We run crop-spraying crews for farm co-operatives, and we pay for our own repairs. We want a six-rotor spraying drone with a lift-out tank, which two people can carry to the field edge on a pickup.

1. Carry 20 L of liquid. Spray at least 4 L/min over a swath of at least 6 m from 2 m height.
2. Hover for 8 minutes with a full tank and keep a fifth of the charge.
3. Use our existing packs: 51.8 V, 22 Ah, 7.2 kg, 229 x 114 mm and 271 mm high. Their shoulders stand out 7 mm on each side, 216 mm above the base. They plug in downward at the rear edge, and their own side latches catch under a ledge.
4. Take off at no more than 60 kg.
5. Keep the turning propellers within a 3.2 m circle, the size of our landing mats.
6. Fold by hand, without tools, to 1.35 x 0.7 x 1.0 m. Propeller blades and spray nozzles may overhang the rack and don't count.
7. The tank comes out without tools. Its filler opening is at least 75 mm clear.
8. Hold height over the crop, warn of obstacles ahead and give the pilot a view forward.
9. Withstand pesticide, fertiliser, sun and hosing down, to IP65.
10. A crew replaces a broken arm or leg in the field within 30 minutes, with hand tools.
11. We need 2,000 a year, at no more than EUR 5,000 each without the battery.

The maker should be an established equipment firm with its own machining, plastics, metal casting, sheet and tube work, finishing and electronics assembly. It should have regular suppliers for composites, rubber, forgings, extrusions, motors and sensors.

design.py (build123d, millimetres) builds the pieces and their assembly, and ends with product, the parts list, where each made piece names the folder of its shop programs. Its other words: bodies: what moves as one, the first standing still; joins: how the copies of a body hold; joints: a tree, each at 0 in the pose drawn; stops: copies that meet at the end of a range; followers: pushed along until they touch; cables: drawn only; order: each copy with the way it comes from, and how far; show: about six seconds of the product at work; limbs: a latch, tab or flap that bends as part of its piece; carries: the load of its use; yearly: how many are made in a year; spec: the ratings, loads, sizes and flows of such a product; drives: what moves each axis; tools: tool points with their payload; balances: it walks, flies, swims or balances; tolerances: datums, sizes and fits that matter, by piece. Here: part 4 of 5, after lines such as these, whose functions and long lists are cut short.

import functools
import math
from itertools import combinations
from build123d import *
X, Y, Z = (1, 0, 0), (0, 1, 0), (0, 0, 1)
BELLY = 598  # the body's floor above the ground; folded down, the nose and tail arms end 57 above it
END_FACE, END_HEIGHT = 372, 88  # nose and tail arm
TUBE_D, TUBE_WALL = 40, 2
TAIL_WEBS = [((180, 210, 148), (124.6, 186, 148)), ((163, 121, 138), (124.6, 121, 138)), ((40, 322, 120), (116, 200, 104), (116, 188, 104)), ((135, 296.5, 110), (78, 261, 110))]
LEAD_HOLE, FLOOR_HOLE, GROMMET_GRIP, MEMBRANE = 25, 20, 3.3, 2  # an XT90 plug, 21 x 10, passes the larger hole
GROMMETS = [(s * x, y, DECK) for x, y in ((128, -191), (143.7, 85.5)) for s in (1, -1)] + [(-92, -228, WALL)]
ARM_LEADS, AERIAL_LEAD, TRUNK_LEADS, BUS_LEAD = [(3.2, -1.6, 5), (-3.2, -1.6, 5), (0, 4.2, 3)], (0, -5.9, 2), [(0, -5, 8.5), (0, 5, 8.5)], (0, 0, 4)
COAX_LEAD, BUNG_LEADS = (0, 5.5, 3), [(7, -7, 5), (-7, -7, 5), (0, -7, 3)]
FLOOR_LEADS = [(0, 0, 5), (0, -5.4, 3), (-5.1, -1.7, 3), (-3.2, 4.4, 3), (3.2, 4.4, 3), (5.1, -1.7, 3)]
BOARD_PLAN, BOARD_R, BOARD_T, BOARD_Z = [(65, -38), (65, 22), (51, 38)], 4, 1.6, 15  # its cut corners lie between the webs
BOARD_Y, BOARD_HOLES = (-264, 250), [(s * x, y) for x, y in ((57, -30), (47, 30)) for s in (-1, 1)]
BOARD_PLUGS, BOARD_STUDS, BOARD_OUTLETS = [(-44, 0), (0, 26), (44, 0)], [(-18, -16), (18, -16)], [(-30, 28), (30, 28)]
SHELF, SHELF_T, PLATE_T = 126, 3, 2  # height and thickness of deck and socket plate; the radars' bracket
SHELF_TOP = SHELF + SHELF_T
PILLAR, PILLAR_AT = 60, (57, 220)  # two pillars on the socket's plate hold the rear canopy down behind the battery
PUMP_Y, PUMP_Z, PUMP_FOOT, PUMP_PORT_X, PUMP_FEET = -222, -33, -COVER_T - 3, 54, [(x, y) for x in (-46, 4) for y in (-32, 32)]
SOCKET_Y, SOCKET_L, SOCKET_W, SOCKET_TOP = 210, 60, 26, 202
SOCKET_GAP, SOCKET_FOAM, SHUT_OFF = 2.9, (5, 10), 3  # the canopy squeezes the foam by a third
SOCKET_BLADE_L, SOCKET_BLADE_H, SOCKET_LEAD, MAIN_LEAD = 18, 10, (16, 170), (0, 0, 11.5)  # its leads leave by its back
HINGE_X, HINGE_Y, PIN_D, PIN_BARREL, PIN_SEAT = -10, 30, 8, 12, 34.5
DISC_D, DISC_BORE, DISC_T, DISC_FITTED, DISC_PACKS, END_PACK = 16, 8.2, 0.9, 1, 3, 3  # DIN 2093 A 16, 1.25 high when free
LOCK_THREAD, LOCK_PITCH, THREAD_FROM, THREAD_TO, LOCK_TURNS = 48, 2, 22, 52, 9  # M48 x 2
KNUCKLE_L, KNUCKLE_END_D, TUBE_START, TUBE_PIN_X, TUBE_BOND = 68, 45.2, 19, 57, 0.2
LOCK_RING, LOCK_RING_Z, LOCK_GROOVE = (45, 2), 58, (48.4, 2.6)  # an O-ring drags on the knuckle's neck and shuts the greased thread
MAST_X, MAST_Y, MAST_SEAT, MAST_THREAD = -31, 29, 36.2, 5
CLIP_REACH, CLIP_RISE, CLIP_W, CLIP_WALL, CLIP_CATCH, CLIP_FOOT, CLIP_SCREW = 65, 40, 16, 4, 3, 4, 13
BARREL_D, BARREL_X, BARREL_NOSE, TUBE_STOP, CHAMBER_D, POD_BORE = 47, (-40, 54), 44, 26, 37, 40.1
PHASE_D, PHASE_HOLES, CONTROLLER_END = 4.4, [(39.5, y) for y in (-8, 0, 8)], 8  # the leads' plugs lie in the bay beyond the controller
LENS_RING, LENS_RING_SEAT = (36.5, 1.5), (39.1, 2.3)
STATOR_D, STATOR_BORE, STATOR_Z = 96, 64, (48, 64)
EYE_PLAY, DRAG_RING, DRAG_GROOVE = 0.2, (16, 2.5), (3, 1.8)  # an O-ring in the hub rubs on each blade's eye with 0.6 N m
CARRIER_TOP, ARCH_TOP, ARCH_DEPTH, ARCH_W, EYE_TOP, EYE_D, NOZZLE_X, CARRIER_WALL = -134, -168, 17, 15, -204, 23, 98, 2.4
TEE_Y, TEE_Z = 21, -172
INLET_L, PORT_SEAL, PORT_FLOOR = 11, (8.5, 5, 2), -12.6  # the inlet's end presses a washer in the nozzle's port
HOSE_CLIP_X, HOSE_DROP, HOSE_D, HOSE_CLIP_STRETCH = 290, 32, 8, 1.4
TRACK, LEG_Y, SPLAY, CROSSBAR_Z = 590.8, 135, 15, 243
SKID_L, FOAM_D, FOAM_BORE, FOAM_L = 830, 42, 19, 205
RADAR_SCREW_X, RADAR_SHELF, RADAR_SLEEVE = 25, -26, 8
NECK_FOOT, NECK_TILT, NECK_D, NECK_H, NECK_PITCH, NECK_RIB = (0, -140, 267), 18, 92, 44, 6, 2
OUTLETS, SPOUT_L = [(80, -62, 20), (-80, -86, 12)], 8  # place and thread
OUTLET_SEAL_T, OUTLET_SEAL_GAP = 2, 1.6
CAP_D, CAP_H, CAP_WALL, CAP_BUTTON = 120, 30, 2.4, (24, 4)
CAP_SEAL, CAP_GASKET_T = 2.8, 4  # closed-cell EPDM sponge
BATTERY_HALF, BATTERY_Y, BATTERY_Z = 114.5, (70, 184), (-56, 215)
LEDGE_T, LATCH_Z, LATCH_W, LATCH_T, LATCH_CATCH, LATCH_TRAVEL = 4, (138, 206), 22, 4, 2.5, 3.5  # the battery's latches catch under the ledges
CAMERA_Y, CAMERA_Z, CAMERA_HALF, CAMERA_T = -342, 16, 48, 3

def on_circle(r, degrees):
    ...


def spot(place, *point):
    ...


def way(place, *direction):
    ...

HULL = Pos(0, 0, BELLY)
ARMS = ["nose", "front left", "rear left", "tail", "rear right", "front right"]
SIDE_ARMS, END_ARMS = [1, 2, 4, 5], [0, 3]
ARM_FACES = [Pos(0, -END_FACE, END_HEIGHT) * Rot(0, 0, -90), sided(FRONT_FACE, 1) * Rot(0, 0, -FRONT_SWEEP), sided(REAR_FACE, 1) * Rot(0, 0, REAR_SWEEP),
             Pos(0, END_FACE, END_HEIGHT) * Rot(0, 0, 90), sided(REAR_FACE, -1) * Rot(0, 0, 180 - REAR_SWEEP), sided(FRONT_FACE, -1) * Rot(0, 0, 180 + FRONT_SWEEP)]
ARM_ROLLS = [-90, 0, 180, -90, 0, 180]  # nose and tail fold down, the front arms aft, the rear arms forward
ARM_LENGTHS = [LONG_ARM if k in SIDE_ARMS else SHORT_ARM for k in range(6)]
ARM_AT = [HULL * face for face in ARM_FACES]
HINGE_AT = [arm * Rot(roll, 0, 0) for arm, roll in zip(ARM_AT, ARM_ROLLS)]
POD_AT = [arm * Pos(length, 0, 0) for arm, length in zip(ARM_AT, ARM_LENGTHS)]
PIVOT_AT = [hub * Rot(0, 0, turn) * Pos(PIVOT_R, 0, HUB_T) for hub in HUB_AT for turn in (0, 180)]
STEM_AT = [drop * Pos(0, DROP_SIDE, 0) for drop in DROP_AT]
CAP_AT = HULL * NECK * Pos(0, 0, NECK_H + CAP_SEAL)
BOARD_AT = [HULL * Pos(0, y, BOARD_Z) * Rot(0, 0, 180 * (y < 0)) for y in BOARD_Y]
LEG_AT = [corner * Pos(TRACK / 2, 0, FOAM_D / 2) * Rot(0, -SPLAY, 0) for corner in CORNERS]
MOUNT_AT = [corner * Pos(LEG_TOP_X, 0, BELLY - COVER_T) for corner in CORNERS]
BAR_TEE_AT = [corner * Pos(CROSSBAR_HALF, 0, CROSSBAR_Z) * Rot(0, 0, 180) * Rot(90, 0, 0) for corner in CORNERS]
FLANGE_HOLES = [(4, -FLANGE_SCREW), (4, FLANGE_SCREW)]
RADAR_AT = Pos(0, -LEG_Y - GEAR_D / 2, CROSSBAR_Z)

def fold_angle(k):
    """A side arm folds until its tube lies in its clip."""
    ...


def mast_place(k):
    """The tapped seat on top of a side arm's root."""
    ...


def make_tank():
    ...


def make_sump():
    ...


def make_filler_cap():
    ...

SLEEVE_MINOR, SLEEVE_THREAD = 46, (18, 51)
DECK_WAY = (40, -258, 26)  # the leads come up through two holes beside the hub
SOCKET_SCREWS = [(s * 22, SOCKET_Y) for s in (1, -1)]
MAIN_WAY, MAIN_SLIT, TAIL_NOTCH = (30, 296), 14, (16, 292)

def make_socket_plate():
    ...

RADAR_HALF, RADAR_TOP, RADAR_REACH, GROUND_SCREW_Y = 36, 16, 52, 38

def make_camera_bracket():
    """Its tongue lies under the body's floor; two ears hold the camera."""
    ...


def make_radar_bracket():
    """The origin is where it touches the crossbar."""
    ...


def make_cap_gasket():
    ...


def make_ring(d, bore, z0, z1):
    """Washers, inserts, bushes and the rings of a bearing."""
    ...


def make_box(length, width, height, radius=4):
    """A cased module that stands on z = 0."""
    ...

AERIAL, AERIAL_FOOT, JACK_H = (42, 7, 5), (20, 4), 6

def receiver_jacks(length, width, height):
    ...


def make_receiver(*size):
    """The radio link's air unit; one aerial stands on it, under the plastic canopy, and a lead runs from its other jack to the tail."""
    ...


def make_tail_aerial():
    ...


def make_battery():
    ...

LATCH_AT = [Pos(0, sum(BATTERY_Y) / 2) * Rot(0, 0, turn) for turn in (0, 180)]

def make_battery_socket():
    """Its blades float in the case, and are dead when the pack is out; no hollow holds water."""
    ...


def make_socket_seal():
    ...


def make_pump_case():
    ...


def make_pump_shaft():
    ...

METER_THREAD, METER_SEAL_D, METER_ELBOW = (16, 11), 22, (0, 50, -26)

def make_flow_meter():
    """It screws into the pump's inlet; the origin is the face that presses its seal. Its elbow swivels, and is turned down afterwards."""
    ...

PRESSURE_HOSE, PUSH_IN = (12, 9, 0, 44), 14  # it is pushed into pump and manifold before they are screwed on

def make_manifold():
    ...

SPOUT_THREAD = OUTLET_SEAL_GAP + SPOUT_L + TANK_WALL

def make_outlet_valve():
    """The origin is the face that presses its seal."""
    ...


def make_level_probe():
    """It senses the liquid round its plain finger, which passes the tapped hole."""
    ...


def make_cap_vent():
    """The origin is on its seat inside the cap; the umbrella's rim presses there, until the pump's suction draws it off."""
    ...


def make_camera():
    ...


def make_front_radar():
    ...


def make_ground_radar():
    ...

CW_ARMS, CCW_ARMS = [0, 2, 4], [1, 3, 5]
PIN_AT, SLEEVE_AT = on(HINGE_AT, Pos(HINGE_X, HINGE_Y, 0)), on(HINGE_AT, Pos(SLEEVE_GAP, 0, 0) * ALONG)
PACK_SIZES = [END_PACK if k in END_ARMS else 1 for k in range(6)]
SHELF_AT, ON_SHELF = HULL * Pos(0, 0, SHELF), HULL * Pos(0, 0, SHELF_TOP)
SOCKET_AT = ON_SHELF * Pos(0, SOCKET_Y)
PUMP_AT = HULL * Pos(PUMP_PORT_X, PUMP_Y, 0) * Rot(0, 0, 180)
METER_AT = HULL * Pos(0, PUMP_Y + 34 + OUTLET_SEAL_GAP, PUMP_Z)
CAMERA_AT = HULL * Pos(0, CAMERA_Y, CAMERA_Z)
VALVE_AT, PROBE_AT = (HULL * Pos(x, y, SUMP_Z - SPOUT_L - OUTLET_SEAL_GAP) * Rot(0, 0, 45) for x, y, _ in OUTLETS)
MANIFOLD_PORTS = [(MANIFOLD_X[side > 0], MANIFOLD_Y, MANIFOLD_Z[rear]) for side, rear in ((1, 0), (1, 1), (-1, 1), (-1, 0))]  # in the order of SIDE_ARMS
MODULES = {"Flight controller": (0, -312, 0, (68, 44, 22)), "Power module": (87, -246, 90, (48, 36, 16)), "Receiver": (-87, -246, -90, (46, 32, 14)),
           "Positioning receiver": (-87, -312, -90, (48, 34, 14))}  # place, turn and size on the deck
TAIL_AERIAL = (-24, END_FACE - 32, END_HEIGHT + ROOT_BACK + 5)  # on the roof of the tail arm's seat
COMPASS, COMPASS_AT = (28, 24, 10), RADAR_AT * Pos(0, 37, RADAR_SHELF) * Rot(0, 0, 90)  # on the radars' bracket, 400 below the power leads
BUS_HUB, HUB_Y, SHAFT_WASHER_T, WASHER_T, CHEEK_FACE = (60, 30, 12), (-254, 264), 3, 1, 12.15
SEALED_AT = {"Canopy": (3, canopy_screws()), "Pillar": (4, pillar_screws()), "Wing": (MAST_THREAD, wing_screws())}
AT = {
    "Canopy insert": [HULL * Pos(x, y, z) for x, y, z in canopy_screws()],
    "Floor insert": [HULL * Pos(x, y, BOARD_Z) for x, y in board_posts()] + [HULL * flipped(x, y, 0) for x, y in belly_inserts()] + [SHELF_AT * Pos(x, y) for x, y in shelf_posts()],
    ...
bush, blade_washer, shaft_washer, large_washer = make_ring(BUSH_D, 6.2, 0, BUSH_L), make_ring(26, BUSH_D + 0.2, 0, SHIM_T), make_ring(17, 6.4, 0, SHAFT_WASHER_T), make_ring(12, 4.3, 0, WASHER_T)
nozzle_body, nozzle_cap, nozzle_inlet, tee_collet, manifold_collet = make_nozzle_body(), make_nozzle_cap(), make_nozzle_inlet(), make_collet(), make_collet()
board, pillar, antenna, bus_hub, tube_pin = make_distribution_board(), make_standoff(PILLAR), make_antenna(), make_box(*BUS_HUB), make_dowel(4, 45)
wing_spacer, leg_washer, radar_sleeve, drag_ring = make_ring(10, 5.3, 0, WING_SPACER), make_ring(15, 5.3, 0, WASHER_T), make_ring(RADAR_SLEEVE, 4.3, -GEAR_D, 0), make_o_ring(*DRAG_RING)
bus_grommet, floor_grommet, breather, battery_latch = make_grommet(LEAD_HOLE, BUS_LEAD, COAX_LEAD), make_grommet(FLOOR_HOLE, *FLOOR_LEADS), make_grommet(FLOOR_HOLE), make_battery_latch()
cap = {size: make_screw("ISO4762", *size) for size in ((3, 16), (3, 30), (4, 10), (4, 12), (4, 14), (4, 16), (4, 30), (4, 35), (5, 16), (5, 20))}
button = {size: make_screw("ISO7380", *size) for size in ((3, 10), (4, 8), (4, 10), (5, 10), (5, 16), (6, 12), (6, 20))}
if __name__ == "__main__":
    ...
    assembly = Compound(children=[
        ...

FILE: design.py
        SHELF_AT * make_socket_plate(),  # Socket plate-1
        SOCKET_AT * make_battery_socket(),  # Battery socket-1
        HULL * Pos(0, SOCKET_Y, SOCKET_TOP - SOCKET_FOAM[1]) * make_socket_seal(),  # Socket seal-1
        *[at * button[4, 10] for at in AT["Socket screw"]],  # Socket screw, thread lock
        *[at * bus_hub for at in AT["Bus hub"]],  # Bus hub
        AT["Flight controller"][0] * make_box(*MODULES["Flight controller"][3]),  # Flight controller-1
        AT["Power module"][0] * make_box(*MODULES["Power module"][3]),  # Power module-1
        AT["Receiver"][0] * make_receiver(*MODULES["Receiver"][3]),  # Receiver-1
        AT["Positioning receiver"][0] * make_box(*MODULES["Positioning receiver"][3]),  # Positioning receiver-1
        *[at * antenna for at in AT["Antenna"]],  # Antenna
        HULL * Pos(TAIL_AERIAL) * make_tail_aerial(),  # Tail aerial-1
        COMPASS_AT * make_box(*COMPASS),  # Compass-1
        PUMP_AT * make_pump_case(),  # Pump-1
        PUMP_AT * make_pump_shaft(),  # Pump shaft-1
        *[at * cap[4, 14] for at in AT["Pump screw"]],  # Pump screw, thread lock
        METER_AT * make_flow_meter(),  # Flow meter-1
        METER_AT * Rot(90, 0, 0) * make_ring(METER_SEAL_D, METER_THREAD[0], 0, OUTLET_SEAL_T),  # Meter seal-1
        HULL * Pos(0, PUMP_Y - 34 + PUSH_IN, PUMP_Z) * Rot(90, 0, 0) * make_ring(*PRESSURE_HOSE),  # Pressure hose-1
        HULL * make_manifold(),  # Manifold-1
        *[at * manifold_collet for at in AT["Manifold collet"]],  # Manifold collet
        HULL * make_camera_bracket(),  # Camera bracket-1
        *[at * cap[4, 12] for at in AT["Chin screw"]],  # Chin screw, thread lock
        CAMERA_AT * make_camera(),  # Camera-1
        *[at * button[4, 10] for at in AT["Camera screw"]],  # Camera screw, nylon patch
        RADAR_AT * make_radar_bracket(),  # Radar bracket-1
        RADAR_AT * make_front_radar(),  # Obstacle radar-1
        RADAR_AT * make_ground_radar(),  # Ground radar-1
        *[at * radar_sleeve for at in AT["Radar sleeve"]],  # Radar sleeve
        *[at * large_washer for at in AT["Radar washer"]],  # Radar washer
        *[at * cap[4, 30] for at in AT["Radar bolt"]],  # Radar bolt, nylon patch
        *[at * button[4, 10] for at in AT["Radar screw"]],  # Radar screw, nylon patch
        HULL * make_tank(),  # Tank-1
        HULL * make_sump(),  # Sump-1
        VALVE_AT * make_outlet_valve(),  # Outlet valve-1
        PROBE_AT * make_level_probe(),  # Level probe-1
        VALVE_AT * make_ring(OUTLETS[0][2] + 6, OUTLETS[0][2], 0, OUTLET_SEAL_T),  # Outlet seal-1
        PROBE_AT * make_ring(OUTLETS[1][2] + 6, OUTLETS[1][2], 0, OUTLET_SEAL_T),  # Probe seal-1
        CAP_AT * make_filler_cap(),  # Filler cap-1
        CAP_AT * Pos(0, 0, -CAP_GASKET_T) * make_cap_gasket(),  # Cap gasket-1
        CAP_AT * Pos(0, 0, CAP_BUTTON[1]) * make_cap_vent(),  # Cap vent-1
        HULL * make_battery(),  # Battery-1
        *[HULL * at * battery_latch for at in LATCH_AT],  # Battery latch
    ])


# ---------------------------------------------------------------- pieces
# Screws without a lock nut get medium thread lock, or a nylon patch beside plastics that the lock would craze.
LOCKED = dict.fromkeys(("Root screw", "Leg screw", "Pin screw", "Long pin screw", "Pinch screw", "Mount screw", "Shaft screw", "Hub screw", "Blade screw", "Pump screw", "Chin screw", "Deck screw", "Socket screw", "Cover screw"), "thread lock")
LOCKED |= dict.fromkeys(("Canopy screw", "Pillar screw", "Wing screw", "Lens screw", "Camera screw", "Radar bolt", "Radar screw", "Board screw"), "nylon patch")
# Canopy and clip screws are sealed by nylon washers, and the root screws by their thread lock and the epoxy under the nut plate.


def label(name):
    return f"{name}, {LOCKED[name]}" if name in LOCKED else name


def made(name, material, finish, **more):
    return {name: {"folder": name.lower().replace(" ", "_"), "material": material, "finish": finish, **more}}


def bought(name, sold_as, material, finish, grams, **more):
    return {name: {"bought": sold_as, "material": material, "finish": finish, "grams": grams, **more}}


def standard(sold_as, *names):
    return {label(name): {"bought": sold_as, "finish": "brass" if sold_as.startswith("INSERT") else "stainless steel"} for name in names}


def thread(male, d, pitch, start, end):
    return {"male": male, "d": d, "pitch": pitch, "from": list(start), "to": list(end)}


def hexagon_standoff(name, length, grams):
    threads = [thread(False, 4, 0.7, (0, 0, 0), (0, 0, 10)), thread(False, 4, 0.7, (0, 0, length), (0, 0, length - 10))]
    return bought(name, f"female hexagon standoff M4 x {length}, 7 across flats, aluminium", "aluminium", "aluminium", grams, threads=threads)


NYLON, CAST, BLACK, BLACK_METAL, SILVER = "PA6-GF30", "aluminium A380", "#2b2b2d plastic", "#29292b paint", "#c4c6c8 paint"
ANODISED, STAINLESS, EPDM = "#29292b anodised", ("stainless steel", "stainless steel"), ("rubber EPDM", "black rubber")
LARGE_WASHER, GROMMET = "large washer ISO7093 M5, 15 x 1, stainless", "split push-in membrane grommet for walls of 3 to 4 mm, IP66"
# A harness goes through the bare hole with its plugs on; its grommet is then folded round the leads and pushed home.
GROMMET_HOLES = dict.fromkeys(("Arm grommet", "Antenna grommet", "Trunk grommet", "Bus grommet", "Lead grommet"), LEAD_HOLE) | {"Floor grommet": FLOOR_HOLE}
PUMP, MOTOR = "diaphragm pump 8 L/min with brushless motor and driver, 14S 60 W, push-in outlet", "frameless sensorless outrunner motor 96 x 16, 36 slots, 42 magnets, 110 rpm/V, 14S, 4 kW peak"
PACK = "cased lithium polymer battery 14S 51.8 V 22 Ah with protection board, fuse, thermistor, switch and two sprung latches"
NOZZLE, HOSE_TEE, MANIFOLD = "flat fan nozzle 110-015 with keying flats, anti-drip valve and self-aligning bayonet cap", "push-in hose tee 8 mm with ear", "push-in manifold 12 mm to 4 x 8 mm"
PIECES = {
    **made("Body", NYLON, BLACK), **made("Belly cover", NYLON, BLACK), **made("Front canopy", "ASA", "#f47b14 plastic"), **made("Rear canopy", "ASA", "#f47b14 plastic"),
    **made("Front gasket", "foam", "black rubber"), **made("Rear gasket", "foam", "black rubber"), **made("Cap gasket", "foam", "black rubber"), **made("Lid gasket", "foam", "black rubber"),
    **made("Arm clip", NYLON, BLACK), **made("Hose clip", "TPE", "black rubber"), **made("Leg mount", NYLON, BLACK), **made("Skid tee", NYLON, BLACK), **made("Crossbar tee", NYLON, BLACK),
    **made("Leg", "aluminium 6061-T6", ANODISED), **made("Skid", "aluminium 6061-T6", ANODISED), **made("Crossbar", "aluminium 6061-T6", ANODISED), **made("Skid sleeve", "foam", "black rubber"),
    **made("Arm root", CAST, BLACK_METAL), **made("Nut plate", "aluminium 6061-T6", "aluminium"), **made("Hinge pin", "stainless steel 304", "stainless steel"),
    **made("Knuckle", "aluminium 6061-T6", BLACK_METAL, threads=[thread(True, LOCK_THREAD, LOCK_PITCH, (THREAD_FROM, 0, 0), (THREAD_TO - 1.4, 0, 0))]),
    **made("Lock sleeve", "aluminium 6061-T6", ANODISED, threads=[thread(False, LOCK_THREAD, LOCK_PITCH, *((0, 0, z) for z in SLEEVE_THREAD))]),
    **made("Pod base", CAST, SILVER), **made("Motor mount", CAST, SILVER), **made("Bell", CAST, SILVER), **made("Lens", "PC", "clear"),
    **made("Rotor shaft", "stainless steel 304", "stainless steel"),
    **made("Propeller hub", "aluminium 6061-T6", ANODISED), **made("Top bar", "aluminium 6061-T6", ANODISED), **made("Blade tang", "aluminium 6061-T6", ANODISED),
    **made("CW blade", NYLON, BLACK), **made("CCW blade", NYLON, BLACK),
    **made("Nozzle clamp", NYLON, BLACK), **made("Nozzle stem", "aluminium 6061-T6", ANODISED), **made("Nozzle carrier", NYLON, BLACK),
    **made("Tank", "HDPE", "#eeeeee plastic"), **made("Sump", "HDPE", "#eeeeee plastic"), **made("Filler cap", "PP", "#3a3a3c plastic"),
    **made("Avionics deck", "aluminium 5052-H32", "aluminium"), **made("Socket plate", "aluminium 5052-H32", "aluminium"),
    **made("Camera bracket", "aluminium 5052-H32", ANODISED), **made("Radar bracket", "aluminium 5052-H32", ANODISED), **made("Distribution board", "FR4", "green"),
    **standard("INSERT M3x6", "Canopy insert"), **standard("INSERT M4x8", "Floor insert"), **standard("INSERT M5x10", "Leg insert"), **standard("ISO2338 4x45", "Tube pin"),
    **standard("ISO10511 M3", "Clamp nut", "Carrier nut"), **standard("ISO10511 M4", "Clip nut", "Gear nut", "Stem nut"),
    **standard("ISO4762 M3x16", "Clamp screw"), **standard("ISO4762 M3x30", "Carrier bolt"), **standard("ISO4762 M4x10", "Hub screw"), **standard("ISO4762 M4x12", "Chin screw"),
    **standard("ISO4762 M4x14", "Pinch screw", "Pump screw"), **standard("ISO4762 M4x16", "Clip screw"),
    **{name: {"bought": f"ORING {bore}x{cord}", "material": "rubber EPDM"} for name, (bore, cord) in {"Drag ring": DRAG_RING, "Sleeve ring": LOCK_RING, "Lens ring": LENS_RING}.items()},
    **{f"{name} washer": {"bought": f"NYLON M{size}"} for name, size in {"Canopy": 3, "Pillar": 4, "Clip": 4, "Wing": 5}.items()},
    **standard("ISO4762 M4x30", "Mount screw", "Stem bolt", "Radar bolt"), **standard("ISO4762 M4x35", "Gear bolt"), **standard("ISO4762 M5x16", "Root screw", "Wing screw"), **standard("ISO4762 M5x20", "Leg screw"),
    **standard("ISO7380 M3x10", "Canopy screw", "Lens screw"), **standard("ISO7380 M4x8", "Board screw"), **standard("ISO7380 M5x10", "Pin screw"), **standard("ISO7380 M5x16", "Long pin screw"),
    **standard("ISO7380 M4x10", "Camera screw", "Radar screw", "Pillar screw", "Deck screw", "Socket screw", "Cover screw"),
    **standard("ISO7380 M6x12", "Shaft screw"), **standard("ISO7380 M6x20", "Blade screw"),
    "Bearing outer ring": {"bought": "BEARING 6001"}, "Bearing inner ring": {"bought": "BEARING 6001"},
    **bought("Circlip", "bore circlip DIN 472 28 x 1.2, groove 29.4 x 1.3", "spring steel", "blackened spring steel", 1.777),
    **bought("Pin washer", LARGE_WASHER, *STAINLESS, 1.2), **bought("Leg washer", LARGE_WASHER, *STAINLESS, 1.2), **bought("Radar washer", "large washer ISO7093 M4, 12 x 1, stainless", *STAINLESS, 0.8),
    **bought("Pin sleeve", "ground spacer sleeve 5.3 x 8 x 5.4, stainless", *STAINLESS, 1.2),
    **bought("Shaft washer", "heavy washer DIN 7349 M6, 17 x 3, stainless", *STAINLESS, 4.6),
    **bought("Radar sleeve", "spacer sleeve 4.3 x 8 x 20, aluminium", "aluminium", "aluminium", 1.9),
    **bought("Shaft sleeve", "ground spacer sleeve 12.1 x 16 x 10, stainless", *STAINLESS, 6.8),
    **bought("Wave washer", "wave spring washer for bearing 6001, 27.6 x 23 x 0.3, 40 N", "spring steel", "bright steel", 0.431, flexible=True),
    **bought("Disc spring", "disc spring DIN 2093 A, 16 x 8.2 x 0.9, 1010 N, stainless", "stainless spring steel 301", "stainless steel", 1.05),
    **bought("Friction washer", "friction washer 8.2 x 16 x 0.5, phenolic", "phenolic laminate", "black plastic", 0.1),
    **bought("Pod rivet", "closed-end blind rivet 4 x 10, dome, stainless, grip 5 to 6.5", *STAINLESS, 1.3, set=True),
    **bought("Blade washer", "ptfe washer 12.2 x 26 x 0.5", "PTFE", "white plastic", 0.45),
    **bought("Blade bush", "spacer sleeve 6.2 x 12 x 11, stainless", "stainless steel", "stainless steel", 7.2),
    **bought("Wing spacer", "spacer ring 5.3 x 10 x 5, nylon", "PA6", "black plastic", 0.3),
    **{name: piece for kind, hole in GROMMET_HOLES.items() for name, piece in bought(kind, f"{GROMMET}, {hole} mm hole, pierced for the {kind.split()[0].lower()} leads", *EPDM, 2.5, flexible=True).items()},
    **bought("Breather", "push-in breather with PTFE membrane for a 20 mm hole, IP67", *EPDM, 2, flexible=True),
    **bought("Socket seal", "self-adhesive closed-cell EPDM foam tape 5 x 10", "foam", "black rubber", 1.3, flexible=True),
    **bought("Outlet seal", "flat EPDM washer 20 x 26 x 2", *EPDM, 0.5), **bought("Probe seal", "flat EPDM washer 12 x 18 x 2", *EPDM, 0.3),
    **bought("Nozzle seal", "flat EPDM washer 5 x 8.5 x 2", *EPDM, 0.1), **bought("Meter seal", "flat EPDM washer 16 x 22 x 2", *EPDM, 0.4),
    **hexagon_standoff("Pillar", PILLAR, 6.2),
    **bought("Long tube", "carbon fibre tube 40 x 36 x 718.6, lacquered", "carbon fibre", "#1e1e20 plastic", 267),
    **bought("Short tube", "carbon fibre tube 40 x 36 x 521.6, lacquered", "carbon fibre", "#1e1e20 plastic", 194),
    **bought("Tube bung", "split flanged cable bung for a 36 mm bore, pierced for the arm leads, IP67", *EPDM, 10),
    **bought("Stator", MOTOR, "electrical steel", "copper", 430),
    **bought("Magnet ring", MOTOR, "steel", BLACK_METAL, 185),
    **bought("Speed controller", "potted sensorless speed controller 14S 80 A, 120 A peak, IP67, with bullet sockets for the motor", "aluminium", "black plastic", 170),
    **bought("Lamp", "potted LED navigation lamp module 12 V 2 W, IP67", "aluminium", "white plastic", 9),
    **bought("Battery", PACK, "ABS", "#8d979e plastic", 7200), **bought("Battery latch", PACK, "acetal (POM)", "#3a3a3c plastic", 12),
    **bought("Battery socket", "anti-spark battery socket with floating blades 80 V 300 A, 600 A for 10 s", NYLON, "black plastic", 190, threads=[thread(False, 4, 0.7, (x, 0, 0), (x, 0, 10)) for x, _ in SOCKET_SCREWS]),
    **bought("Flight controller", "flight controller 5 V 4 W with inertial sensors and barometer", "aluminium", "black plastic", 90),
    **bought("Compass", "potted CAN compass 12 V 0.3 W, IP67", "ABS", "#1c1c1e plastic", 12),
    **bought("Tail aerial", "self-adhesive stub aerial 2.4 GHz with 1.2 m of coaxial lead", "ABS", "black plastic", 8),
    **bought("Power module", "power module 24 to 100 V in, 12 V 3 A and 5 V 3 A out", "aluminium", "black plastic", 45),
    **bought("Receiver", "radio air unit 2.4 GHz 12 V 6 W for control, telemetry and video, with one aerial and a jack for a second", "ABS", "black plastic", 50), **bought("Positioning receiver", "two-antenna RTK satellite receiver 5 V 2 W", "aluminium", "black plastic", 40),
    **bought("Bus hub", "CAN and PWM signal hub 12 V", "ABS", "black plastic", 22),
    **bought("Antenna", "helical satellite antenna on an M5 mast", "ABS", BLACK, 38, threads=[thread(True, MAST_THREAD, 0.8, (0, 0, 0), (0, 0, -7))]),
    **bought("Camera", "pilot's camera with two lamps 12 V 8 W", "ABS", "#1c1c1e plastic", 70, threads=[thread(False, 4, 0.7, (s * CAMERA_HALF, 0, 0), (s * (CAMERA_HALF - 8), 0, 0)) for s in (1, -1)]),
    **bought("Obstacle radar", "obstacle radar 24 GHz 12 V 2 W", "ABS", "#1c1c1e plastic", 130, threads=[thread(False, 4, 0.7, (s * RADAR_SCREW_X, -PLATE_T, 0), (s * RADAR_SCREW_X, -12, 0)) for s in (1, -1)]),
    **bought("Ground radar", "terrain radar 24 GHz 12 V 2 W", "ABS", "#1c1c1e plastic", 110,
             threads=[thread(False, 4, 0.7, *((s * RADAR_SCREW_X, GROUND_SCREW_Y, RADAR_SHELF - PLATE_T - z) for z in (0, 9))) for s in (1, -1)]),
    **bought("Pump", PUMP, "PP", "#1c1c1e plastic", 470, threads=[thread(False, 16, 1.5, (PUMP_PORT_X, -34, PUMP_Z), (PUMP_PORT_X, -22, PUMP_Z))]), **bought("Pump shaft", PUMP, "steel", "steel", 30),
    **bought("Flow meter", "turbine flow meter 5 to 24 V, 0.5 to 10 L/min, M16 x 1.5, with swivelling push-in elbow for 12 mm hose", "acetal (POM)", "black plastic", 45,
             threads=[thread(True, METER_THREAD[0], 1.5, (0, 0, 0), (0, -METER_THREAD[1], 0))]),
    **bought("Pressure hose", "polyethylene hose 12 x 9 for push-in ports, 44 long", "LDPE", "clear", 2),
    **bought("Manifold", MANIFOLD, "acetal (POM)", "black plastic", 36), **bought("Manifold collet", MANIFOLD, "acetal (POM)", "#2a2ad0 plastic", 0.5),
    **bought("Hose tee", HOSE_TEE, "acetal (POM)", "black plastic", 9), **bought("Tee collet", HOSE_TEE, "acetal (POM)", "#2a2ad0 plastic", 0.5),
    **bought("Nozzle body", NOZZLE, "acetal (POM)", BLACK, 26, threads=[thread(False, 10, 1, (0, 0, -3), (0, 0, PORT_FLOOR))]), **bought("Nozzle cap", NOZZLE, "acetal (POM)", "#1fb02a plastic", 6),
    **bought("Nozzle inlet", "push-in fitting M10 x 1 for 8 mm hose, with inside hexagon", "acetal (POM)", "black plastic", 3, threads=[thread(True, 10, 1, (0, 0, 0), (0, 0, -INLET_L))]),
    **bought("Outlet valve", "tank outlet M20 x 1.5 with strainer and self-closing coupling for 12 mm hose", "PP", BLACK, 70, threads=[thread(True, OUTLETS[0][2], 1.5, (0, 0, 0), (0, 0, SPOUT_THREAD))]),
    **bought("Level probe", "capacitive level probe 5 to 24 V, M12 x 1.5, IP67", "PP", BLACK, 14, threads=[thread(True, OUTLETS[1][2], 1.5, (0, 0, 0), (0, 0, SPOUT_THREAD))]),
    **bought("Cap vent", "umbrella valve 17 mm for a 4 mm hole, opens at 5 mbar, EPDM", "rubber EPDM", "#3a3a3c rubber", 0.4, flexible=True),
}


# ---------------------------------------------------------------- bodies and joints
def nth(name, k, each=1):
    """The copies of a piece that belong to arm, drop or corner k."""
    return [f"{label(name)}-{k * each + j + 1}" for j in range(each)]


def one(name, k):
    return nth(name, k)[0]


def xyz(place, *point):
    return [round(v, 3) + 0.0 for v in spot(place, *point or (0, 0, 0))]


def axis(place, *direction):
    return [round(v, 6) + 0.0 for v in way(place, *direction or Z).normalized()]


def tube_of(k):
    return one("Long tube", SIDE_ARMS.index(k)) if k in SIDE_ARMS else one("Short tube", k // 3)


def blade_of(k, j):
    return nth("CW blade" if k in CW_ARMS else "CCW blade", k // 2, 2)[j]


def tang_of(k, j):
    return nth("Blade tang", (CW_ARMS + CCW_ARMS).index(k), 2)[j]


def copies(k, **each):
    return [copy for name, count in each.items() for copy in nth(name.replace("_", " "), k, count)]


BLADE_FOLD = (-110.1, 126.2)  # an anticlockwise blade meets the hub's rib
BODIES, JOINS, JOINTS, STOPS, DRIVES = {"frame": ["Body-1"]}, [], [], [], []


def joint(name, kind, parent, child, members, place, direction=Z, **more):
    BODIES[child] = members
    JOINTS.append({"name": name, "type": kind, "on": parent, "moves": child, "at": xyz(place), "axis": axis(place, *direction), **more})


def stop(name, value, *between):
    STOPS.append({"joint": name, "at": value, "between": list(between)})


def stowed(k):
    """An arm made ready to fold: sleeve off the cones, a rear arm's nozzles up, blades side by side."""
    ready = {f"{ARMS[k]} lock": 360 * LOCK_TURNS}
    if k in SIDE_ARMS:
        ready |= {f"{ARMS[k]} blade 1": -90, f"{ARMS[k]} blade 2": 90} | ({f"{ARMS[k]} nozzles": 90} if k in (2, 4) else {})
    return ready


def folded(k):
    return round(fold_angle(k), 1) if k in SIDE_ARMS else 90


TAIL_SWING = round(90 + math.degrees(math.atan2(END_FACE + HINGE_X - LEG_Y, BELLY + END_HEIGHT - HINGE_Y - CROSSBAR_Z)), 1)  # the hanging tail arm can swing on to the crossbar

for k, arm in enumerate(ARMS):
    side = SIDE_ARMS.index(k) if k in SIDE_ARMS else None
    members = [tube_of(k)] + copies(k, Knuckle=1, Friction_washer=1, Tube_pin=1, Tube_bung=1, Pod_base=1, Pinch_screw=2, Pod_rivet=4, Speed_controller=1, Lens=1, Lens_ring=1, Lamp=1, Lens_screw=1,
                                    Motor_mount=1, Lid_gasket=1, Mount_screw=4, Stator=1, Bearing_outer_ring=2, Wave_washer=1, Circlip=1)
    if side is not None:
        members += copies(side, Hose_clip=1, Nozzle_clamp=1, Clamp_screw=2, Clamp_nut=2, Stem_bolt=1, Stem_nut=1)
    pair = {1: 2, 2: 1, 4: 5, 5: 4}.get(k, k)  # the arm on the same side; the rear one folds first
    after = stowed(pair) | stowed(k) | ({f"{ARMS[pair]} fold": folded(pair)} if k in (1, 5) else {})
    joint(f"{arm} fold", "hinge", "frame", f"{arm} arm", members, HINGE_AT[k] * Pos(HINGE_X, HINGE_Y, 0), range=[0, TAIL_SWING if k == 3 else folded(k)], after=after, holds_by=[one("Lock sleeve", k), one("Arm root", k)])
    # The sleeve runs off its thread, but stays on the tube
    joint(f"{arm} lock", "screw", f"{arm} arm", f"{arm} sleeve", copies(k, Lock_sleeve=1, Sleeve_ring=1), HINGE_AT[k], X, pitch=LOCK_PITCH, range=[0, 360 * (KNUCKLE_L + 4) / LOCK_PITCH], comes_out=True,
          holds_by=[one("Sleeve ring", k), one("Knuckle", k)])
    rotor = copies(k, Bell=1, Magnet_ring=1, Rotor_shaft=1, Bearing_inner_ring=2, Shaft_sleeve=1, Shaft_washer=1, Shaft_screw=1, Propeller_hub=1, Hub_screw=4, Blade_bush=2, Blade_washer=2, Drag_ring=2, Top_bar=1, Blade_screw=2)
    joint(f"{arm} rotor", "hinge", f"{arm} arm", f"{arm} bell", rotor, POD_AT[k])
    DRIVES.append({"joint": f"{arm} rotor", "by": [one("Stator", k), one("Magnet ring", k)], "rated": 4.5, "peak": 10, "speed": 3800 * 6})  # the controllers stop there until a spin test clears the blades for more
    stop(f"{arm} fold", 0, one("Knuckle", k), one("Arm root", k))
    stop(f"{arm} lock", 0, one("Lock sleeve", k), one("Arm root", k))
    for j in (0, 1):
        name, ends = f"{arm} blade {j + 1}", [-a for a in BLADE_FOLD[::-1]] if k in CW_ARMS else list(BLADE_FOLD)
        joint(name, "hinge", f"{arm} bell", f"{arm} propeller {j + 1}", [blade_of(k, j), tang_of(k, j)], PIVOT_AT[2 * k + j], range=ends, holds_by=[one("Drag ring", 2 * k + j), blade_of(k, j)])
        JOINS.append([blade_of(k, j), tang_of(k, j), "overmould"])
        for end in ends:
            stop(name, end, blade_of(k, j), one("Propeller hub", k))
    # The tube pin is an m6 dowel in an H7 hole, reamed through knuckle and tube once their epoxy has cured, and covered by the sleeve
    JOINS += [[one("Tube bung", k), tube_of(k), "press"]]
    JOINS += [[tube_of(k), one("Knuckle", k), "glue"], [one("Tube pin", k), one("Knuckle", k), "press"], [one("Pod base", k), tube_of(k), "clamp"],
              [one("Speed controller", k), one("Pod base", k), "glue"], [one("Lamp", k), one("Lens", k), "glue"], [one("Stator", k), one("Motor mount", k), "glue"],
              [one("Circlip", k), one("Motor mount", k), "snap"], [one("Magnet ring", k), one("Bell", k), "glue"], [one("Rotor shaft", k), one("Bell", k), "press"]]
    JOINS += [[nth("Bearing outer ring", k, 2)[1], one("Motor mount", k), "glue"], [one("Lid gasket", k), one("Motor mount", k), "glue"],
              [one("Friction washer", k), one("Knuckle", k), "glue"], [one("Nut plate", k), "Body-1", "glue"]]
    if side is not None:
        drop = copies(side, Nozzle_stem=1, Nozzle_carrier=1, Carrier_bolt=1, Carrier_nut=1, Hose_tee=1, Tee_collet=3, Nozzle_body=2, Nozzle_cap=2, Nozzle_inlet=2)
        joint(f"{arm} nozzles", "hinge", f"{arm} arm", f"{arm} drop", drop, STEM_AT[side], X, range=[0, 90], holds_by=[one("Nozzle clamp", side), one("Nozzle stem", side)])
        stop(f"{arm} fold", folded(k), tube_of(k), one("Arm clip", side))
        for end in (0, 90):
            stop(f"{arm} nozzles", end, one("Nozzle stem", side), one("Nozzle clamp", side))
        JOINS += [[one("Hose clip", side), tube_of(k), "press"], [one("Nozzle clamp", side), tube_of(k), "clamp"]]  # the clip is stretched on

joint("pump", "hinge", "frame", "pump shaft", ["Pump shaft-1"], PUMP_AT * Pos(0, 0, PUMP_Z), X)
joint("tank", "slide", "frame", "tank", ["Tank-1", "Sump-1", "Outlet valve-1", "Level probe-1", "Outlet seal-1", "Probe seal-1"], HULL, range=[0, 380], comes_out=True)
LATCHES = ["left latch", "right latch"]
joint("battery", "slide", "frame", "battery", ["Battery-1"], HULL, range=[0, 280], comes_out=True, after=dict.fromkeys(LATCHES, LATCH_TRAVEL), holds_by=["Battery latch-1", "Body-1"])
for j, name in enumerate(LATCHES):
    joint(name, "slide", "battery", name, nth("Battery latch", j), HULL * LATCH_AT[j] * Pos(BATTERY_HALF, 0, sum(LATCH_Z) / 2), (-1, 0, 0), range=[0, LATCH_TRAVEL], holds_by="hand")
    for end in (0, LATCH_TRAVEL):
        stop(name, end, one("Battery latch", j), "Battery-1")
joint("filler cap", "screw", "tank", "filler cap", ["Filler cap-1", "Cap gasket-1", "Cap vent-1"], CAP_AT, pitch=NECK_PITCH, range=[0, 900], comes_out=True)
stop("nose fold", 90, "Lock sleeve-1", "Camera bracket-1")
stop("tail fold", TAIL_SWING, "Short tube-2", "Crossbar-2")
stop("tank", 0, "Tank-1", "Body-1")
stop("battery", 0, "Battery-1", "Body-1")
DRIVES.append({"joint": "pump", "by": ["Pump-1", "Pump shaft-1"], "rated": 0.2, "peak": 0.4, "speed": 3000 * 6})
JOINS += [[copy, "Body-1", "press"] for name in ("Canopy insert", "Floor insert", "Leg insert") for copy in nth(name, 0, len(AT[name]))]  # knurled, and melted in
JOINS += [[copy, one("Skid", s), "press"] for s in (0, 1) for copy in nth("Skid sleeve", s, 2)]  # stretched on
JOINS += [[f"{name}-1", "Avionics deck-1", "glue"] for name in (*MODULES, "Bus hub")] + [["Bus hub-2", "Socket plate-1", "glue"]]  # on damping foam tape, which peels off
JOINS += [["Compass-1", "Radar bracket-1", "glue"], ["Tail aerial-1", "Body-1", "glue"]]
JOINS += [["Belly cover-1", "Body-1", "glue"]]  # methacrylate on the tongues and on the channel's edges
JOINS += [["Sump-1", "Tank-1", "weld"], ["Cap vent-1", "Filler cap-1", "snap"], ["Cap gasket-1", "Filler cap-1", "press"], ["Socket seal-1", "Battery socket-1", "glue"]]
JOINS += [["Pressure hose-1", port, "press"] for port in ("Pump-1", "Manifold-1")]
JOINS += [[copy, "Crossbar-1", "glue"] for copy in nth("Radar sleeve", 0, 2)] + [[f"{end} gasket-1", "Body-1", "glue"] for end in ("Front", "Rear")]
JAW_ROOT, JAW_SWING = (CLIP_REACH - (TUBE_D + CLIP_WALL) / 2, 0, CLIP_RISE + 3), 8
JAWS = [{"name": f"{ARMS[k]} jaw", "of": one("Arm clip", side), "box": [[JAW_ROOT[0] - CLIP_WALL, -CLIP_W, JAW_ROOT[2]], [CLIP_REACH + TUBE_D / 2, CLIP_W, CLIP_RISE + TUBE_D]],
         "at": xyz(AT["Arm clip"][side], *JAW_ROOT), "axis": axis(AT["Arm clip"][side], 0, -1, 0), "range": [0, JAW_SWING]} for side, k in enumerate(SIDE_ARMS)]
FOLLOWERS = [{"joint": jaw["name"], "between": [jaw["of"], tube_of(k)], "toward": -1} for jaw, k in zip(JAWS, SIDE_ARMS)]


# ---------------------------------------------------------------- order of assembly
def put(names, place=HULL, direction=Z, travel=60, **more):
    return {"put": [names] if isinstance(names, str) else names, "from": axis(place, *direction), "travel": travel, **more}


def fit(name, picks=None, travel=45):
    """Fasteners go in along their own axes; those that come the same way share a step."""
    steps = {}
    for i in range(len(AT[name])) if picks is None else picks:
        steps.setdefault(tuple(axis(AT[name][i])), put([], AT[name][i], travel=travel))["put"].append(one(name, i))
    return list(steps.values())


def span(k, each):
    return range(k * each, (k + 1) * each)


def group(name, first, *steps):
    return {"group": name, "steps": [{"put": first}, *steps]}


def every(name, count):
    return nth(name, 0, count)


DOWN, BACK, AHEAD = (0, 0, -1), (-1, 0, 0), (0, -1, 0)


def trestle_steps(end):
    """Two legs, their crossbar, tees and mounts."""
    steps = []
    for c in span(end, 2):
        bolts = [9 + 2 * c, 8 + 2 * c, *span(8 + c, 2), 1 + 2 * c]
        steps += [put(one("Crossbar tee", c), BAR_TEE_AT[c], BACK), put(one("Leg", c), LEG_AT[c], Z, 272), put(one("Leg mount", c), LEG_AT[c]), put(one("Skid tee", c), LEG_AT[c], DOWN)]
        steps += fit("Gear bolt", bolts) + fit("Gear nut", bolts, 12)
    washers = [put(one("Leg washer", i), MOUNT_AT[i // 2], (0, FLANGE_HOLES[i % 2][1], 0), 20) for i in span(end, 4)]
    return [group(f"trestle {end + 1}", nth("Crossbar", end), *steps), put(f"@trestle {end + 1}", direction=DOWN), *washers, *fit("Leg screw", span(end, 4), 20)]


def arm_steps(k):
    arm, pod, (lower, upper) = ARMS[k], POD_AT[k], zip(nth("Bearing outer ring", k, 2), nth("Bearing inner ring", k, 2))
    # The finished rotor is balanced to G 2.5 with epoxy putty between its fan ribs; the stator is set with its leads over their holes
    steps = [group(f"{arm} rotor", nth("Bell", k), put(one("Rotor shaft", k)), put(one("Magnet ring", k), direction=DOWN)),
             group(f"{arm} motor", nth("Motor mount", k), *(put(names, direction=DOWN) for names in (list(upper), one("Shaft sleeve", k), list(lower), one("Wave washer", k), one("Circlip", k), one("Lid gasket", k))),
                   put(one("Stator", k)), put(f"@{arm} rotor"), *fit("Shaft washer", [k]), *fit("Shaft screw", [k])),
             group(f"{arm} lamp", nth("Lens", k), put(one("Lamp", k), pod, BACK), put(one("Lens ring", k), pod, BACK)),
             group(f"{arm} pod", nth("Pod base", k), put(one("Speed controller", k)), put(f"@{arm} motor"), *fit("Mount screw", span(k, 4)), put(f"@{arm} lamp", pod, X), *fit("Lens screw", [k])),
             group(f"{arm} sleeve", nth("Lock sleeve", k), put(one("Sleeve ring", k), pod, X, 12))]
    length = ARM_LENGTHS[k]
    # The plain tube is bonded first; the knuckle's pilot hole then guides drill and reamer through both
    build = [*fit("Friction washer", [k]), put(tube_of(k), pod, X), *fit("Tube pin", [k], 50), put(f"@{arm} sleeve", pod, X, length + 40)]
    if k in SIDE_ARMS:
        s = SIDE_ARMS.index(k)
        build += [put(one("Hose clip", s), pod, X, length), put(one("Nozzle clamp", s), pod, X, 170), *fit("Clamp screw", span(s, 2)), *fit("Clamp nut", span(s, 2), 12)]
    # A jig holds the pod on its bung, its rotor's axis parallel to the hinge, or square to it on nose and tail, while the tube is drilled through the pod's own rivet holes
    build += [put(one("Tube bung", k), pod, X, 20), put(f"@{arm} pod", pod, X, 120), *fit("Pod rivet", span(k, 4)), *fit("Pinch screw", span(k, 2))]
    first = DISC_PACKS * sum(PACK_SIZES[:k])
    springs = [put(one("Disc spring", first + j), PIN_AT[k], DOWN, 10) for j in range(DISC_PACKS * PACK_SIZES[k])]
    if k in END_ARMS:
        springs += [*fit("Pin sleeve", [END_ARMS.index(k)], 10), *fit("Pin washer", [k], 10), *fit("Long pin screw", [END_ARMS.index(k)], 18)]
    else:
        springs += [*fit("Pin washer", [k], 10), *fit("Pin screw", [SIDE_ARMS.index(k)], 12)]
    return steps + [group(f"{arm} arm", nth("Knuckle", k), *build), put(f"@{arm} arm", pod, X), *fit("Hinge pin", [k], 78), *springs]


def drop_steps(s):
    stem = STEM_AT[s]
    steps = [put([*nth("Nozzle body", 2 * s + j), *nth("Nozzle cap", 2 * s + j)], direction=DOWN) for j in (0, 1)] + [put(nth(name, s, 2)) for name in ("Nozzle seal", "Nozzle inlet")] + [put(one("Nozzle stem", s))]
    steps += [put(nth("Hose tee", s) + nth("Tee collet", s, 3), stem, Y), *fit("Carrier bolt", [s]), *fit("Carrier nut", [s], 12)]
    return [group(f"drop {s + 1}", nth("Nozzle carrier", s), *steps), put(f"@drop {s + 1}", stem, Y), *fit("Stem bolt", [s]), *fit("Stem nut", [s], 12)]


# The trunk leads, the bus and the coaxial lead are laid in the open channel before its cover is bonded
ORDER = [{"put": ["Body-1"]}, *fit("Canopy insert"), *fit("Floor insert"), *fit("Leg insert"), *fit("Breather", travel=9), put("Belly cover-1", direction=DOWN), *fit("Cover screw")]
ORDER += [put(one("Arm clip", s), AT["Arm clip"][s], X) for s in range(4)] + fit("Clip screw", travel=20) + fit("Clip washer", travel=10) + fit("Clip nut", travel=10)
ORDER += trestle_steps(0) + trestle_steps(1) + [put(every("Skid", 2), direction=Y, travel=SKID_L)] + fit("Gear bolt", range(0, 8, 2)) + fit("Gear nut", range(0, 8, 2), 12) + fit("Skid sleeve", travel=FOAM_L + 10)
for k in range(6):
    ORDER += [put(one("Arm root", k), ARM_AT[k], X), *fit("Nut plate", [k], 12), *fit("Root screw", span(k, 4), 62)]
ORDER += [put(every("Distribution board", 2), travel=200), *fit("Board screw", travel=190)] + [step for k in range(6) for step in arm_steps(k)]
ORDER += [*fit("Antenna"), *(step for name in GROMMET_HOLES if name != "Lead grommet" for step in fit(name, travel=9))]
ORDER += [group("avionics", ["Avionics deck-1"], put([f"{name}-1" for name in (*MODULES, "Bus hub")])),
          group("socket", ["Socket plate-1"], put(["Battery socket-1", *every("Pillar", 2)]), *fit("Socket screw"), put("Socket seal-1"), put("Bus hub-2")),
          put("@avionics", travel=100), put("@socket", travel=100), *fit("Deck screw"), *fit("Lead grommet", travel=9), put("Tail aerial-1"),
          put(["Front gasket-1", "Rear gasket-1"], travel=100), *fit("Wing spacer"), put(["Front canopy-1", "Rear canopy-1"], travel=120), *(step for name in SEALED_AT for part in ("washer", "screw") for step in fit(f"{name} {part}")),
          group("camera", ["Camera bracket-1"], put("Camera-1"), *fit("Camera screw")), put("@camera", direction=DOWN),
          group("pump", ["Pump-1", "Pump shaft-1"], put("Meter seal-1", direction=Y), put("Flow meter-1", direction=Y), put("Pressure hose-1", direction=AHEAD),
                put(["Manifold-1", *every("Manifold collet", 4)], direction=AHEAD)), put("@pump", direction=DOWN), *fit("Chin screw"), *fit("Pump screw", travel=70),
          group("radars", ["Radar bracket-1"], put("Ground radar-1", direction=DOWN), *fit("Radar screw"), put("Compass-1")), *fit("Radar sleeve"), put("@radars", direction=AHEAD, travel=90),
          put("Obstacle radar-1", direction=AHEAD), *fit("Radar washer"), *fit("Radar bolt")]
ORDER += [step for s in range(4) for step in drop_steps(s)]
# Each blade is moulded over its tang; they are weighed and paired to 0.2 g
BLADES = [group(f"{arm} blade {j + 1}", [tang_of(k, j)], put(blade_of(k, j))) for k, arm in enumerate(ARMS) for j in (0, 1)]
ORDER += [*BLADES, put(every("Propeller hub", 6)), put(every("Blade bush", 12)), *fit("Drag ring"), put([f"@{blade['group']}" for blade in BLADES]),
          *fit("Blade washer"), *fit("Top bar"), *fit("Blade screw"), *fit("Hub screw"),
          group("tank", ["Tank-1"], put("Sump-1", direction=DOWN), put(["Outlet seal-1", "Probe seal-1"], direction=DOWN), put(["Outlet valve-1", "Level probe-1"], direction=DOWN)), put("@tank", travel=560),
          group("cap", ["Filler cap-1"], put("Cap gasket-1", CAP_AT, DOWN), put("Cap vent-1", CAP_AT, DOWN)), put("@cap", CAP_AT, travel=32, lead=NECK_PITCH, at=xyz(CAP_AT)), put(["Battery-1", *every("Battery latch", 2)], travel=300)]


# ---------------------------------------------------------------- cables and hoses
def along(body, place, *points):
    return [(body, spot(place, *point)) for point in points]


def aboard(*points):
    return along("frame", HULL, *points)


def cable(d, finish, corners, bend=3.5):
    """A run through corners (body, point), each rounded to so many diameters, as far as its straights allow."""
    steps = [b[1] - a[1] for a, b in zip(corners, corners[1:])]
    rooms = [step.length / (1 if i in (0, len(steps) - 1) else 2) for i, step in enumerate(steps)]
    points = [(*corners[0], steps[0])]
    for i, (body, corner) in enumerate(corners[1:-1]):
        reach = min(max(bend * d * math.tan(math.radians(steps[i].get_angle(steps[i + 1])) / 2), 2 * d), rooms[i], rooms[i + 1])
        points += [(body, corner - steps[i].normalized() * reach, steps[i]), (body, corner + steps[i + 1].normalized() * reach, steps[i + 1])]
    points.append((*corners[-1], steps[-1]))
    points = [p for p, before in zip(points, [None, *points]) if before is None or (p[1] - before[1]).length > 0.5]
    return {"d": d, "finish": finish, "through": [[body, [round(v, 2) for v in at], [round(v, 4) for v in heading.normalized()]] for body, at, heading in points]}


RED, DARK, HOSE = "red rubber", "black rubber", "clear"
PLUG_H, PLUG_PITCH = 21, 10.9  # XT90
POLES, PLUG_TOP, STUD_TOP, HUB_RUN, DECK_RUN = (RED, DARK), BOARD_Z + BOARD_T + PLUG_H, BOARD_Z + BOARD_T + 10, SHELF_TOP + 6, SHELF_TOP + 9
IN_TUBE, OVER_WEBS = (-45, -135, 45), TAIL_WEBS[0][0][2] + 10  # plus, minus, signal
(RAIL_X, RAIL_FRONT, _), (LEDGE_X, RAIL_REAR, _), (FLOOR_X, FLOOR_Y, _) = GROMMETS[::2]
WAY_X, WAY_Y, _ = DECK_WAY
FRONT_LANE, REAR_LANE = -227, 208  # the leads between the rooms pass inside the posts
MAIN_SWING = (88, 74)  # between these heights the battery's leads cross over the board's capacitors, and then come straight down on their studs


def from_hub(side, lane, low=104):
    """From a socket of the front hub down through the deck."""
    y = WAY_Y + 3.6 * lane
    return [(side * (BUS_HUB[1] / 2 - 3), y, HUB_RUN), (side * WAY_X, y, HUB_RUN), (side * WAY_X, y, low)]


def inner_run(k, j):
    """Plus, minus or signal of an arm, from its plug over the webs to the back of its grommet."""
    side, (gy, gz, _), signal = (k > 0) - 2 * (k > 3) - (k == 3), ARM_LEADS[j], j == 2
    x, y = BOARD_PLUGS[(1, 0, 2, 1, 0, 2)[k]]
    x, y, _ = spot(HULL.inverse() * BOARD_AT[k in (2, 3, 4)], x + (0.5 - j) * PLUG_PITCH, y, 0)  # plus is the plug's square end
    hub = BOARD_Y[1] + 26
    if k in (0, 3):
        end = (spot(ARM_FACES[k], 0, gy, 0).X, y + 1.5 * gy, END_HEIGHT + gz)
        return aboard(*([(x, y, PLUG_TOP), end] if not signal else [(0, hub, HUB_RUN), (0, hub + 26, HUB_RUN), (0, hub + 26, end[2])] if k else [*from_hub(1, -2, 108), (0, -290, end[2])]))
    over, riser = (94 if k in (1, 5) else OVER_WEBS - 4) + 6 * signal - ARM_FACES[k].position.Z, -78 + 8 * signal
    if k in (1, 5):
        start = aboard(*(from_hub(side, -3, 112) if signal else [(x, y, PLUG_TOP), (x, y, 72)])) + along("frame", ARM_AT[k], (-118, gy - side * 8, over))
    else:
        start = aboard(*([(side * 18, hub, HUB_RUN), (side * 18, hub + 8, HUB_RUN), (side * 90, hub + 4, OVER_WEBS - 12)] if signal else [(x, y, PLUG_TOP), (x, y, 112), (side * 102, 243 + gy, 120)]))
        start += along("frame", ARM_AT[k], (riser + gy, side * 48, over))
    return start + along("frame", ARM_AT[k], (riser + gy * (k in (2, 4)), gy, over), (riser + gy * (k in (2, 4)), gy, gz))


def arm_cables(k):
    arm, pod, runs = f"{ARMS[k]} arm", POD_AT[k], []
    for j, ((gy, gz, d), finish) in enumerate(zip(ARM_LEADS, (RED, DARK, DARK))):
        # three loose turns in the tube pay out the 40 mm that folding takes
        coil = [(x, *on_circle(10, IN_TUBE[j])) for x in (28, 80)] + [(110 + 22 * n, *on_circle(13, IN_TUBE[j] + 90 * n)) for n in range(13)]
        y, low, _ = BUNG_LEADS[j]
        outside = along(arm, ARM_AT[k], *coil) + along(arm, pod, *((px, y, z) for px, z in ((-60, low), (36.5, low), (36.5, 28.5), (CONTROLLER_END, 28.5))))
        runs.append(cable(d, finish, inner_run(k, j) + along("frame", ARM_AT[k], (-30, gy, gz)) + outside))
    # the phase leads lie slack in the bay, so that they can be plugged with the lid lifted
    runs += [cable(PHASE_D, DARK, along(arm, pod, (x, y, STATOR_Z[0] - 3), (x, y, 28), (x - 15, y + 10, 33), (CONTROLLER_END, y - 6, 33)), 2) for x, y in PHASE_HOLES]
    runs.append(cable(1.6, DARK, along(arm, pod, (CONTROLLER_END, -11, 26), (35, -11, 26), (35, -11, 4), (BARREL_X[1] - 3, -9, 4))))
    if k in (1, 5):  # the antenna's lead
        (gy, gz, d), lane = AERIAL_LEAD, 3 * (k == 1)
        runs.append(cable(d, DARK, along("frame", HULL * mast_place(k), (0, 0, -7), (0, 0, -46)) + along("frame", ARM_AT[k], (MAST_X, gy, gz - 1), (-44, gy, gz), (-84, gy, gz), (-84, gy, 56))
                          + aboard((-WAY_X - 7, WAY_Y - 6 + lane, 116), (-WAY_X - 7, WAY_Y - 6 + lane, DECK_RUN), (-56 + lane, -310 - lane, DECK_RUN), (-73, -310 - lane, DECK_RUN))))
    return runs


def arm_hoses(s):
    """Each feed passes under its hinge pin, so that folding takes no length."""
    k, (x, y, z) = SIDE_ARMS[s], MANIFOLD_PORTS[s]
    side, arm, drop = math.copysign(1, x), f"{ARMS[k]} arm", f"{ARMS[k]} drop"
    belly = [(130, y, z)] if k in (1, 5) else [(121, y, z), (121, -180, -8), (121, 200, -8), (176, 200, -8), (194, 190, 78)]
    feed = aboard((x + side * 4, y, z), *((side * a, b, c) for a, b, c in belly)) + along("frame", ARM_AT[k], (HINGE_X, -HINGE_Y if ARM_ROLLS[k] else HINGE_Y, -56 if k in (1, 5) else -47))
    feed += along(arm, ARM_AT[k], (HOSE_CLIP_X - 100, 0, -HOSE_DROP), (HOSE_CLIP_X + 80, 0, -HOSE_DROP)) + along(drop, STEM_AT[s], (0, TEE_Y, -58), (0, TEE_Y, TEE_Z + 22))
    return [cable(HOSE_D, HOSE, feed, 12)] + [cable(HOSE_D, HOSE, along(drop, STEM_AT[s], (t * 22, TEE_Y, TEE_Z), (t * NOZZLE_X, 2, TEE_Z + 6), (t * NOZZLE_X, 0, EYE_TOP + 10))) for t in (1, -1)]


def under_rail(side, y):
    """From the rear room over the webs, down through the ledge, along the channel, and up into the front room."""
    high, low, front = OVER_WEBS - y, 31 - y, 100 - y
    way_ = [(87 + y, REAR_LANE, high), (LEDGE_X - 4, 203, high), (LEDGE_X, RAIL_REAR + y, high), (LEDGE_X, RAIL_REAR + y, low), (134, 28, low), (133.2, -150, low),
            (RAIL_X, RAIL_FRONT - y, low), (RAIL_X, RAIL_FRONT - y, front), (90, FRONT_LANE, front)]
    return [(side * a, b, c) for a, b, c in way_]


def through_floor(n, start, *outside):
    """From the deck out through the floor."""
    x, y, _ = FLOOR_LEADS[n]
    return aboard(*start, (FLOOR_X + x, FLOOR_Y + y, 52), (FLOOR_X + x, FLOOR_Y + y, -18), *outside)


# Rails. Pack 51.8 V (58.8 V full): 125 A in a loaded hover, 210 A at the motors' rated torque, 520 A for seconds at full thrust. It is fused and switched inside; pulling it isolates everything, and the radio disarms the motors.
#   Socket (300 A, 600 A for 10 s) to the rear board's M8 studs (350 A): 2 x 4 AWG silicone. From the same studs to the front board: 2 x 6 AWG under the left rail, half the current.
#   Each rotor: XT90 plug, 2 x 12 AWG in the tube, speed controller (21 A in a hover, 86 A peak), three 4 mm2 phase leads with bullet plugs in glue-lined shrink sleeve; its signal lead comes from the nearer hub.
#   Each lamp: 12 V from its speed controller. Pump: fused outlet of the front board, 1.2 A; its speed signal comes from the front hub.
#   Power module: the other fused outlet, 0.6 A; it bears 100 V, and the boards clamp surges at 97. It gives 5 V, 3 A to flight controller and positioning receiver, and 12 V, 3 A to the hubs.
#   The hubs feed air unit, radars, compass, flow meter and level probe. The air unit feeds the camera, and sends its video and the telemetry to the pilot.
#   Its second aerial stands in the tail, on a coaxial lead beside the bus: tank and battery never shade both.
#   The motors have no brakes or encoders: their controllers read the windings. Leads other than the rails are one jacket round several cores.
# The suction hose and the level probe are uncoupled under the tank before it is lifted out. Couplings, ring lugs, the leads' plugs and their ties to legs and belly are left out
CABLES = [run for k in range(6) for run in arm_cables(k)] + [run for s in range(4) for run in arm_hoses(s)]
for j, ((stud, reach), (_, lane, d)) in enumerate(zip(BOARD_STUDS, TRUNK_LEADS)):
    rear, front, side = (stud, BOARD_Y[1] + reach), (-stud, BOARD_Y[0] - reach), 2 * j - 1
    (out_x, out_z), down = SOCKET_LEAD, (side * MAIN_WAY[0], MAIN_WAY[1])
    CABLES += [cable(MAIN_LEAD[2], POLES[j], aboard((side * out_x, SOCKET_Y + SOCKET_W / 2, out_z), (*down, out_z), (*down, MAIN_SWING[0]), (*rear, MAIN_SWING[1]), (*rear, STUD_TOP))),
               cable(d, POLES[j], aboard((*rear, STUD_TOP), (stud + 16, REAR_LANE, 57 - lane), (87 + lane, REAR_LANE, 72 - lane), *under_rail(1, lane),
                                         (front[0] + 12, FRONT_LANE, 97 - 30 * j), (*front, 76 - 16 * j), (*front, STUD_TOP)))]
COAX_JACK = tuple(spot(HULL.inverse() * AT["Receiver"][0], *receiver_jacks(*MODULES["Receiver"][3])[1]) + (0, 0, JACK_H))
(MODULE_OUTLET, PUMP_OUTLET), FC_Y = [(-x, BOARD_Y[0] - y) for x, y in BOARD_OUTLETS], BOARD_Y[0] - 29
CABLES += [cable(BUS_LEAD[2], DARK, aboard((-10, 252, HUB_RUN), (-10, 238, HUB_RUN), (-70, 236, 142), *under_rail(-1, 0), (-42, FRONT_LANE, 100), *from_hub(-1, 2.6)[::-1])),  # bus between the hubs
           cable(COAX_LEAD[2], DARK, aboard((TAIL_AERIAL[0] - AERIAL_FOOT[0] / 2, TAIL_AERIAL[1], TAIL_AERIAL[2] + 2), (-58, 330, 138), (-76, 250, 150), *under_rail(-1, COAX_LEAD[1])[:-2],
                                            (-RAIL_X, RAIL_FRONT - COAX_LEAD[1], 160), (*COAX_JACK[:2], 166), COAX_JACK)),  # tail aerial
           cable(4, DARK, aboard((*MODULE_OUTLET, STUD_TOP), (*MODULE_OUTLET, 70), (WAY_X + 5, WAY_Y + 4, 108), (WAY_X + 5, WAY_Y + 4, DECK_RUN), (72, WAY_Y + 4, DECK_RUN))),  # power module
           cable(3, DARK, aboard((72, -262, DECK_RUN), (63, -262, DECK_RUN), (56, -279, DECK_RUN), (24, -279, DECK_RUN), (24, FC_Y, DECK_RUN))),  # to the flight controller
           cable(3, DARK, aboard((72, -234, HUB_RUN), (12, -234, HUB_RUN))),  # to the front hub
           cable(3, DARK, aboard((-12, -234, HUB_RUN), (-74, -234, HUB_RUN))),  # on to the air unit
           cable(3, DARK, aboard((-74, -262, HUB_RUN - 1), (-63, -262, HUB_RUN - 1), (-56, -279, HUB_RUN - 1), (-24, -279, HUB_RUN - 1), (-24, FC_Y, HUB_RUN - 1))),  # control and telemetry
           cable(3, DARK, aboard((-73, -320, DECK_RUN), (-34, -320, DECK_RUN))),  # positioning receiver
           cable(3, DARK, aboard((0, FC_Y, HUB_RUN), (0, FC_Y + 9, HUB_RUN))),  # flight controller to hub
           cable(5, DARK, through_floor(0, [(*PUMP_OUTLET, STUD_TOP), (*PUMP_OUTLET, 52), (-66, -274, 52)], (-40, PUMP_Y - 33, -12), (30, PUMP_Y - 33, -12), (45, PUMP_Y - 21, -18))),  # pump
           cable(3, DARK, through_floor(5, from_hub(-1, -2), (-40, PUMP_Y - 38, -17), (38, PUMP_Y - 38, -17), (53, PUMP_Y - 24, -23))),  # its speed signal
           cable(3, DARK, through_floor(1, [(-74, WAY_Y + 4, HUB_RUN), (-WAY_X - 7, WAY_Y + 4, HUB_RUN), (-WAY_X - 7, WAY_Y + 4, 104)], (-62, -286, -30), (-44, -316, -16), (-43, CAMERA_Y + 11, 8))),  # camera
           cable(3, DARK, through_floor(4, from_hub(-1, 1), (-50, -164, -26), (-16, -164, -26))),  # flow meter
           cable(3, DARK, through_floor(2, from_hub(-1, -1), (-152, -149, -66), (-222, -149, -320), (-70, -152, -338), (-39, -152, -338))),  # obstacle radar
           cable(3, DARK, aboard((39, -152, -366), (54, -152, -366), (54, -128, -388), (39, -128, -388))),  # on to the ground radar
           cable(3, DARK, aboard((-39, -128, -388), (-54, -128, -388), (-54, -115, -376), (3 - COMPASS[1] / 2, -115, -376))),  # on to the compass
           cable(3, DARK, through_floor(3, from_hub(-1, 0), (-147, -150, -66), (-196, -146, -284)) + along("tank", PROBE_AT, (0, 0, -42), (0, 0, -22))),  # level probe
           cable(12, HOSE, along("tank", VALVE_AT, (-38, 0, -22), (-110, 0, -22)) + along("frame", METER_AT, METER_ELBOW))]  # suction hose

FULL_THRUST = 216  # newtons a rotor that the parts are sized for, at 4,400 rpm and 8 N m; a loaded hover takes 86 N, at 2,750 rpm and 3.2 N m
SPIN = {f"{arm} rotor": -1800 if k in CW_ARMS else 1800 for k, arm in enumerate(ARMS)}
SHOW = [{"move": SPIN | {"pump": 1800}, "seconds": 3.5, "steady": True}, {"move": {name: value for k in range(6) for name, value in stowed(k).items()}, "seconds": 1},
        *({"move": {f"{ARMS[k]} fold": folded(k) for k in arms}, "seconds": 1} for arms in ((2, 4), (0, 1, 3, 5)))]

PAD_MIDDLE = (PIN_D + DISC_D) / 4
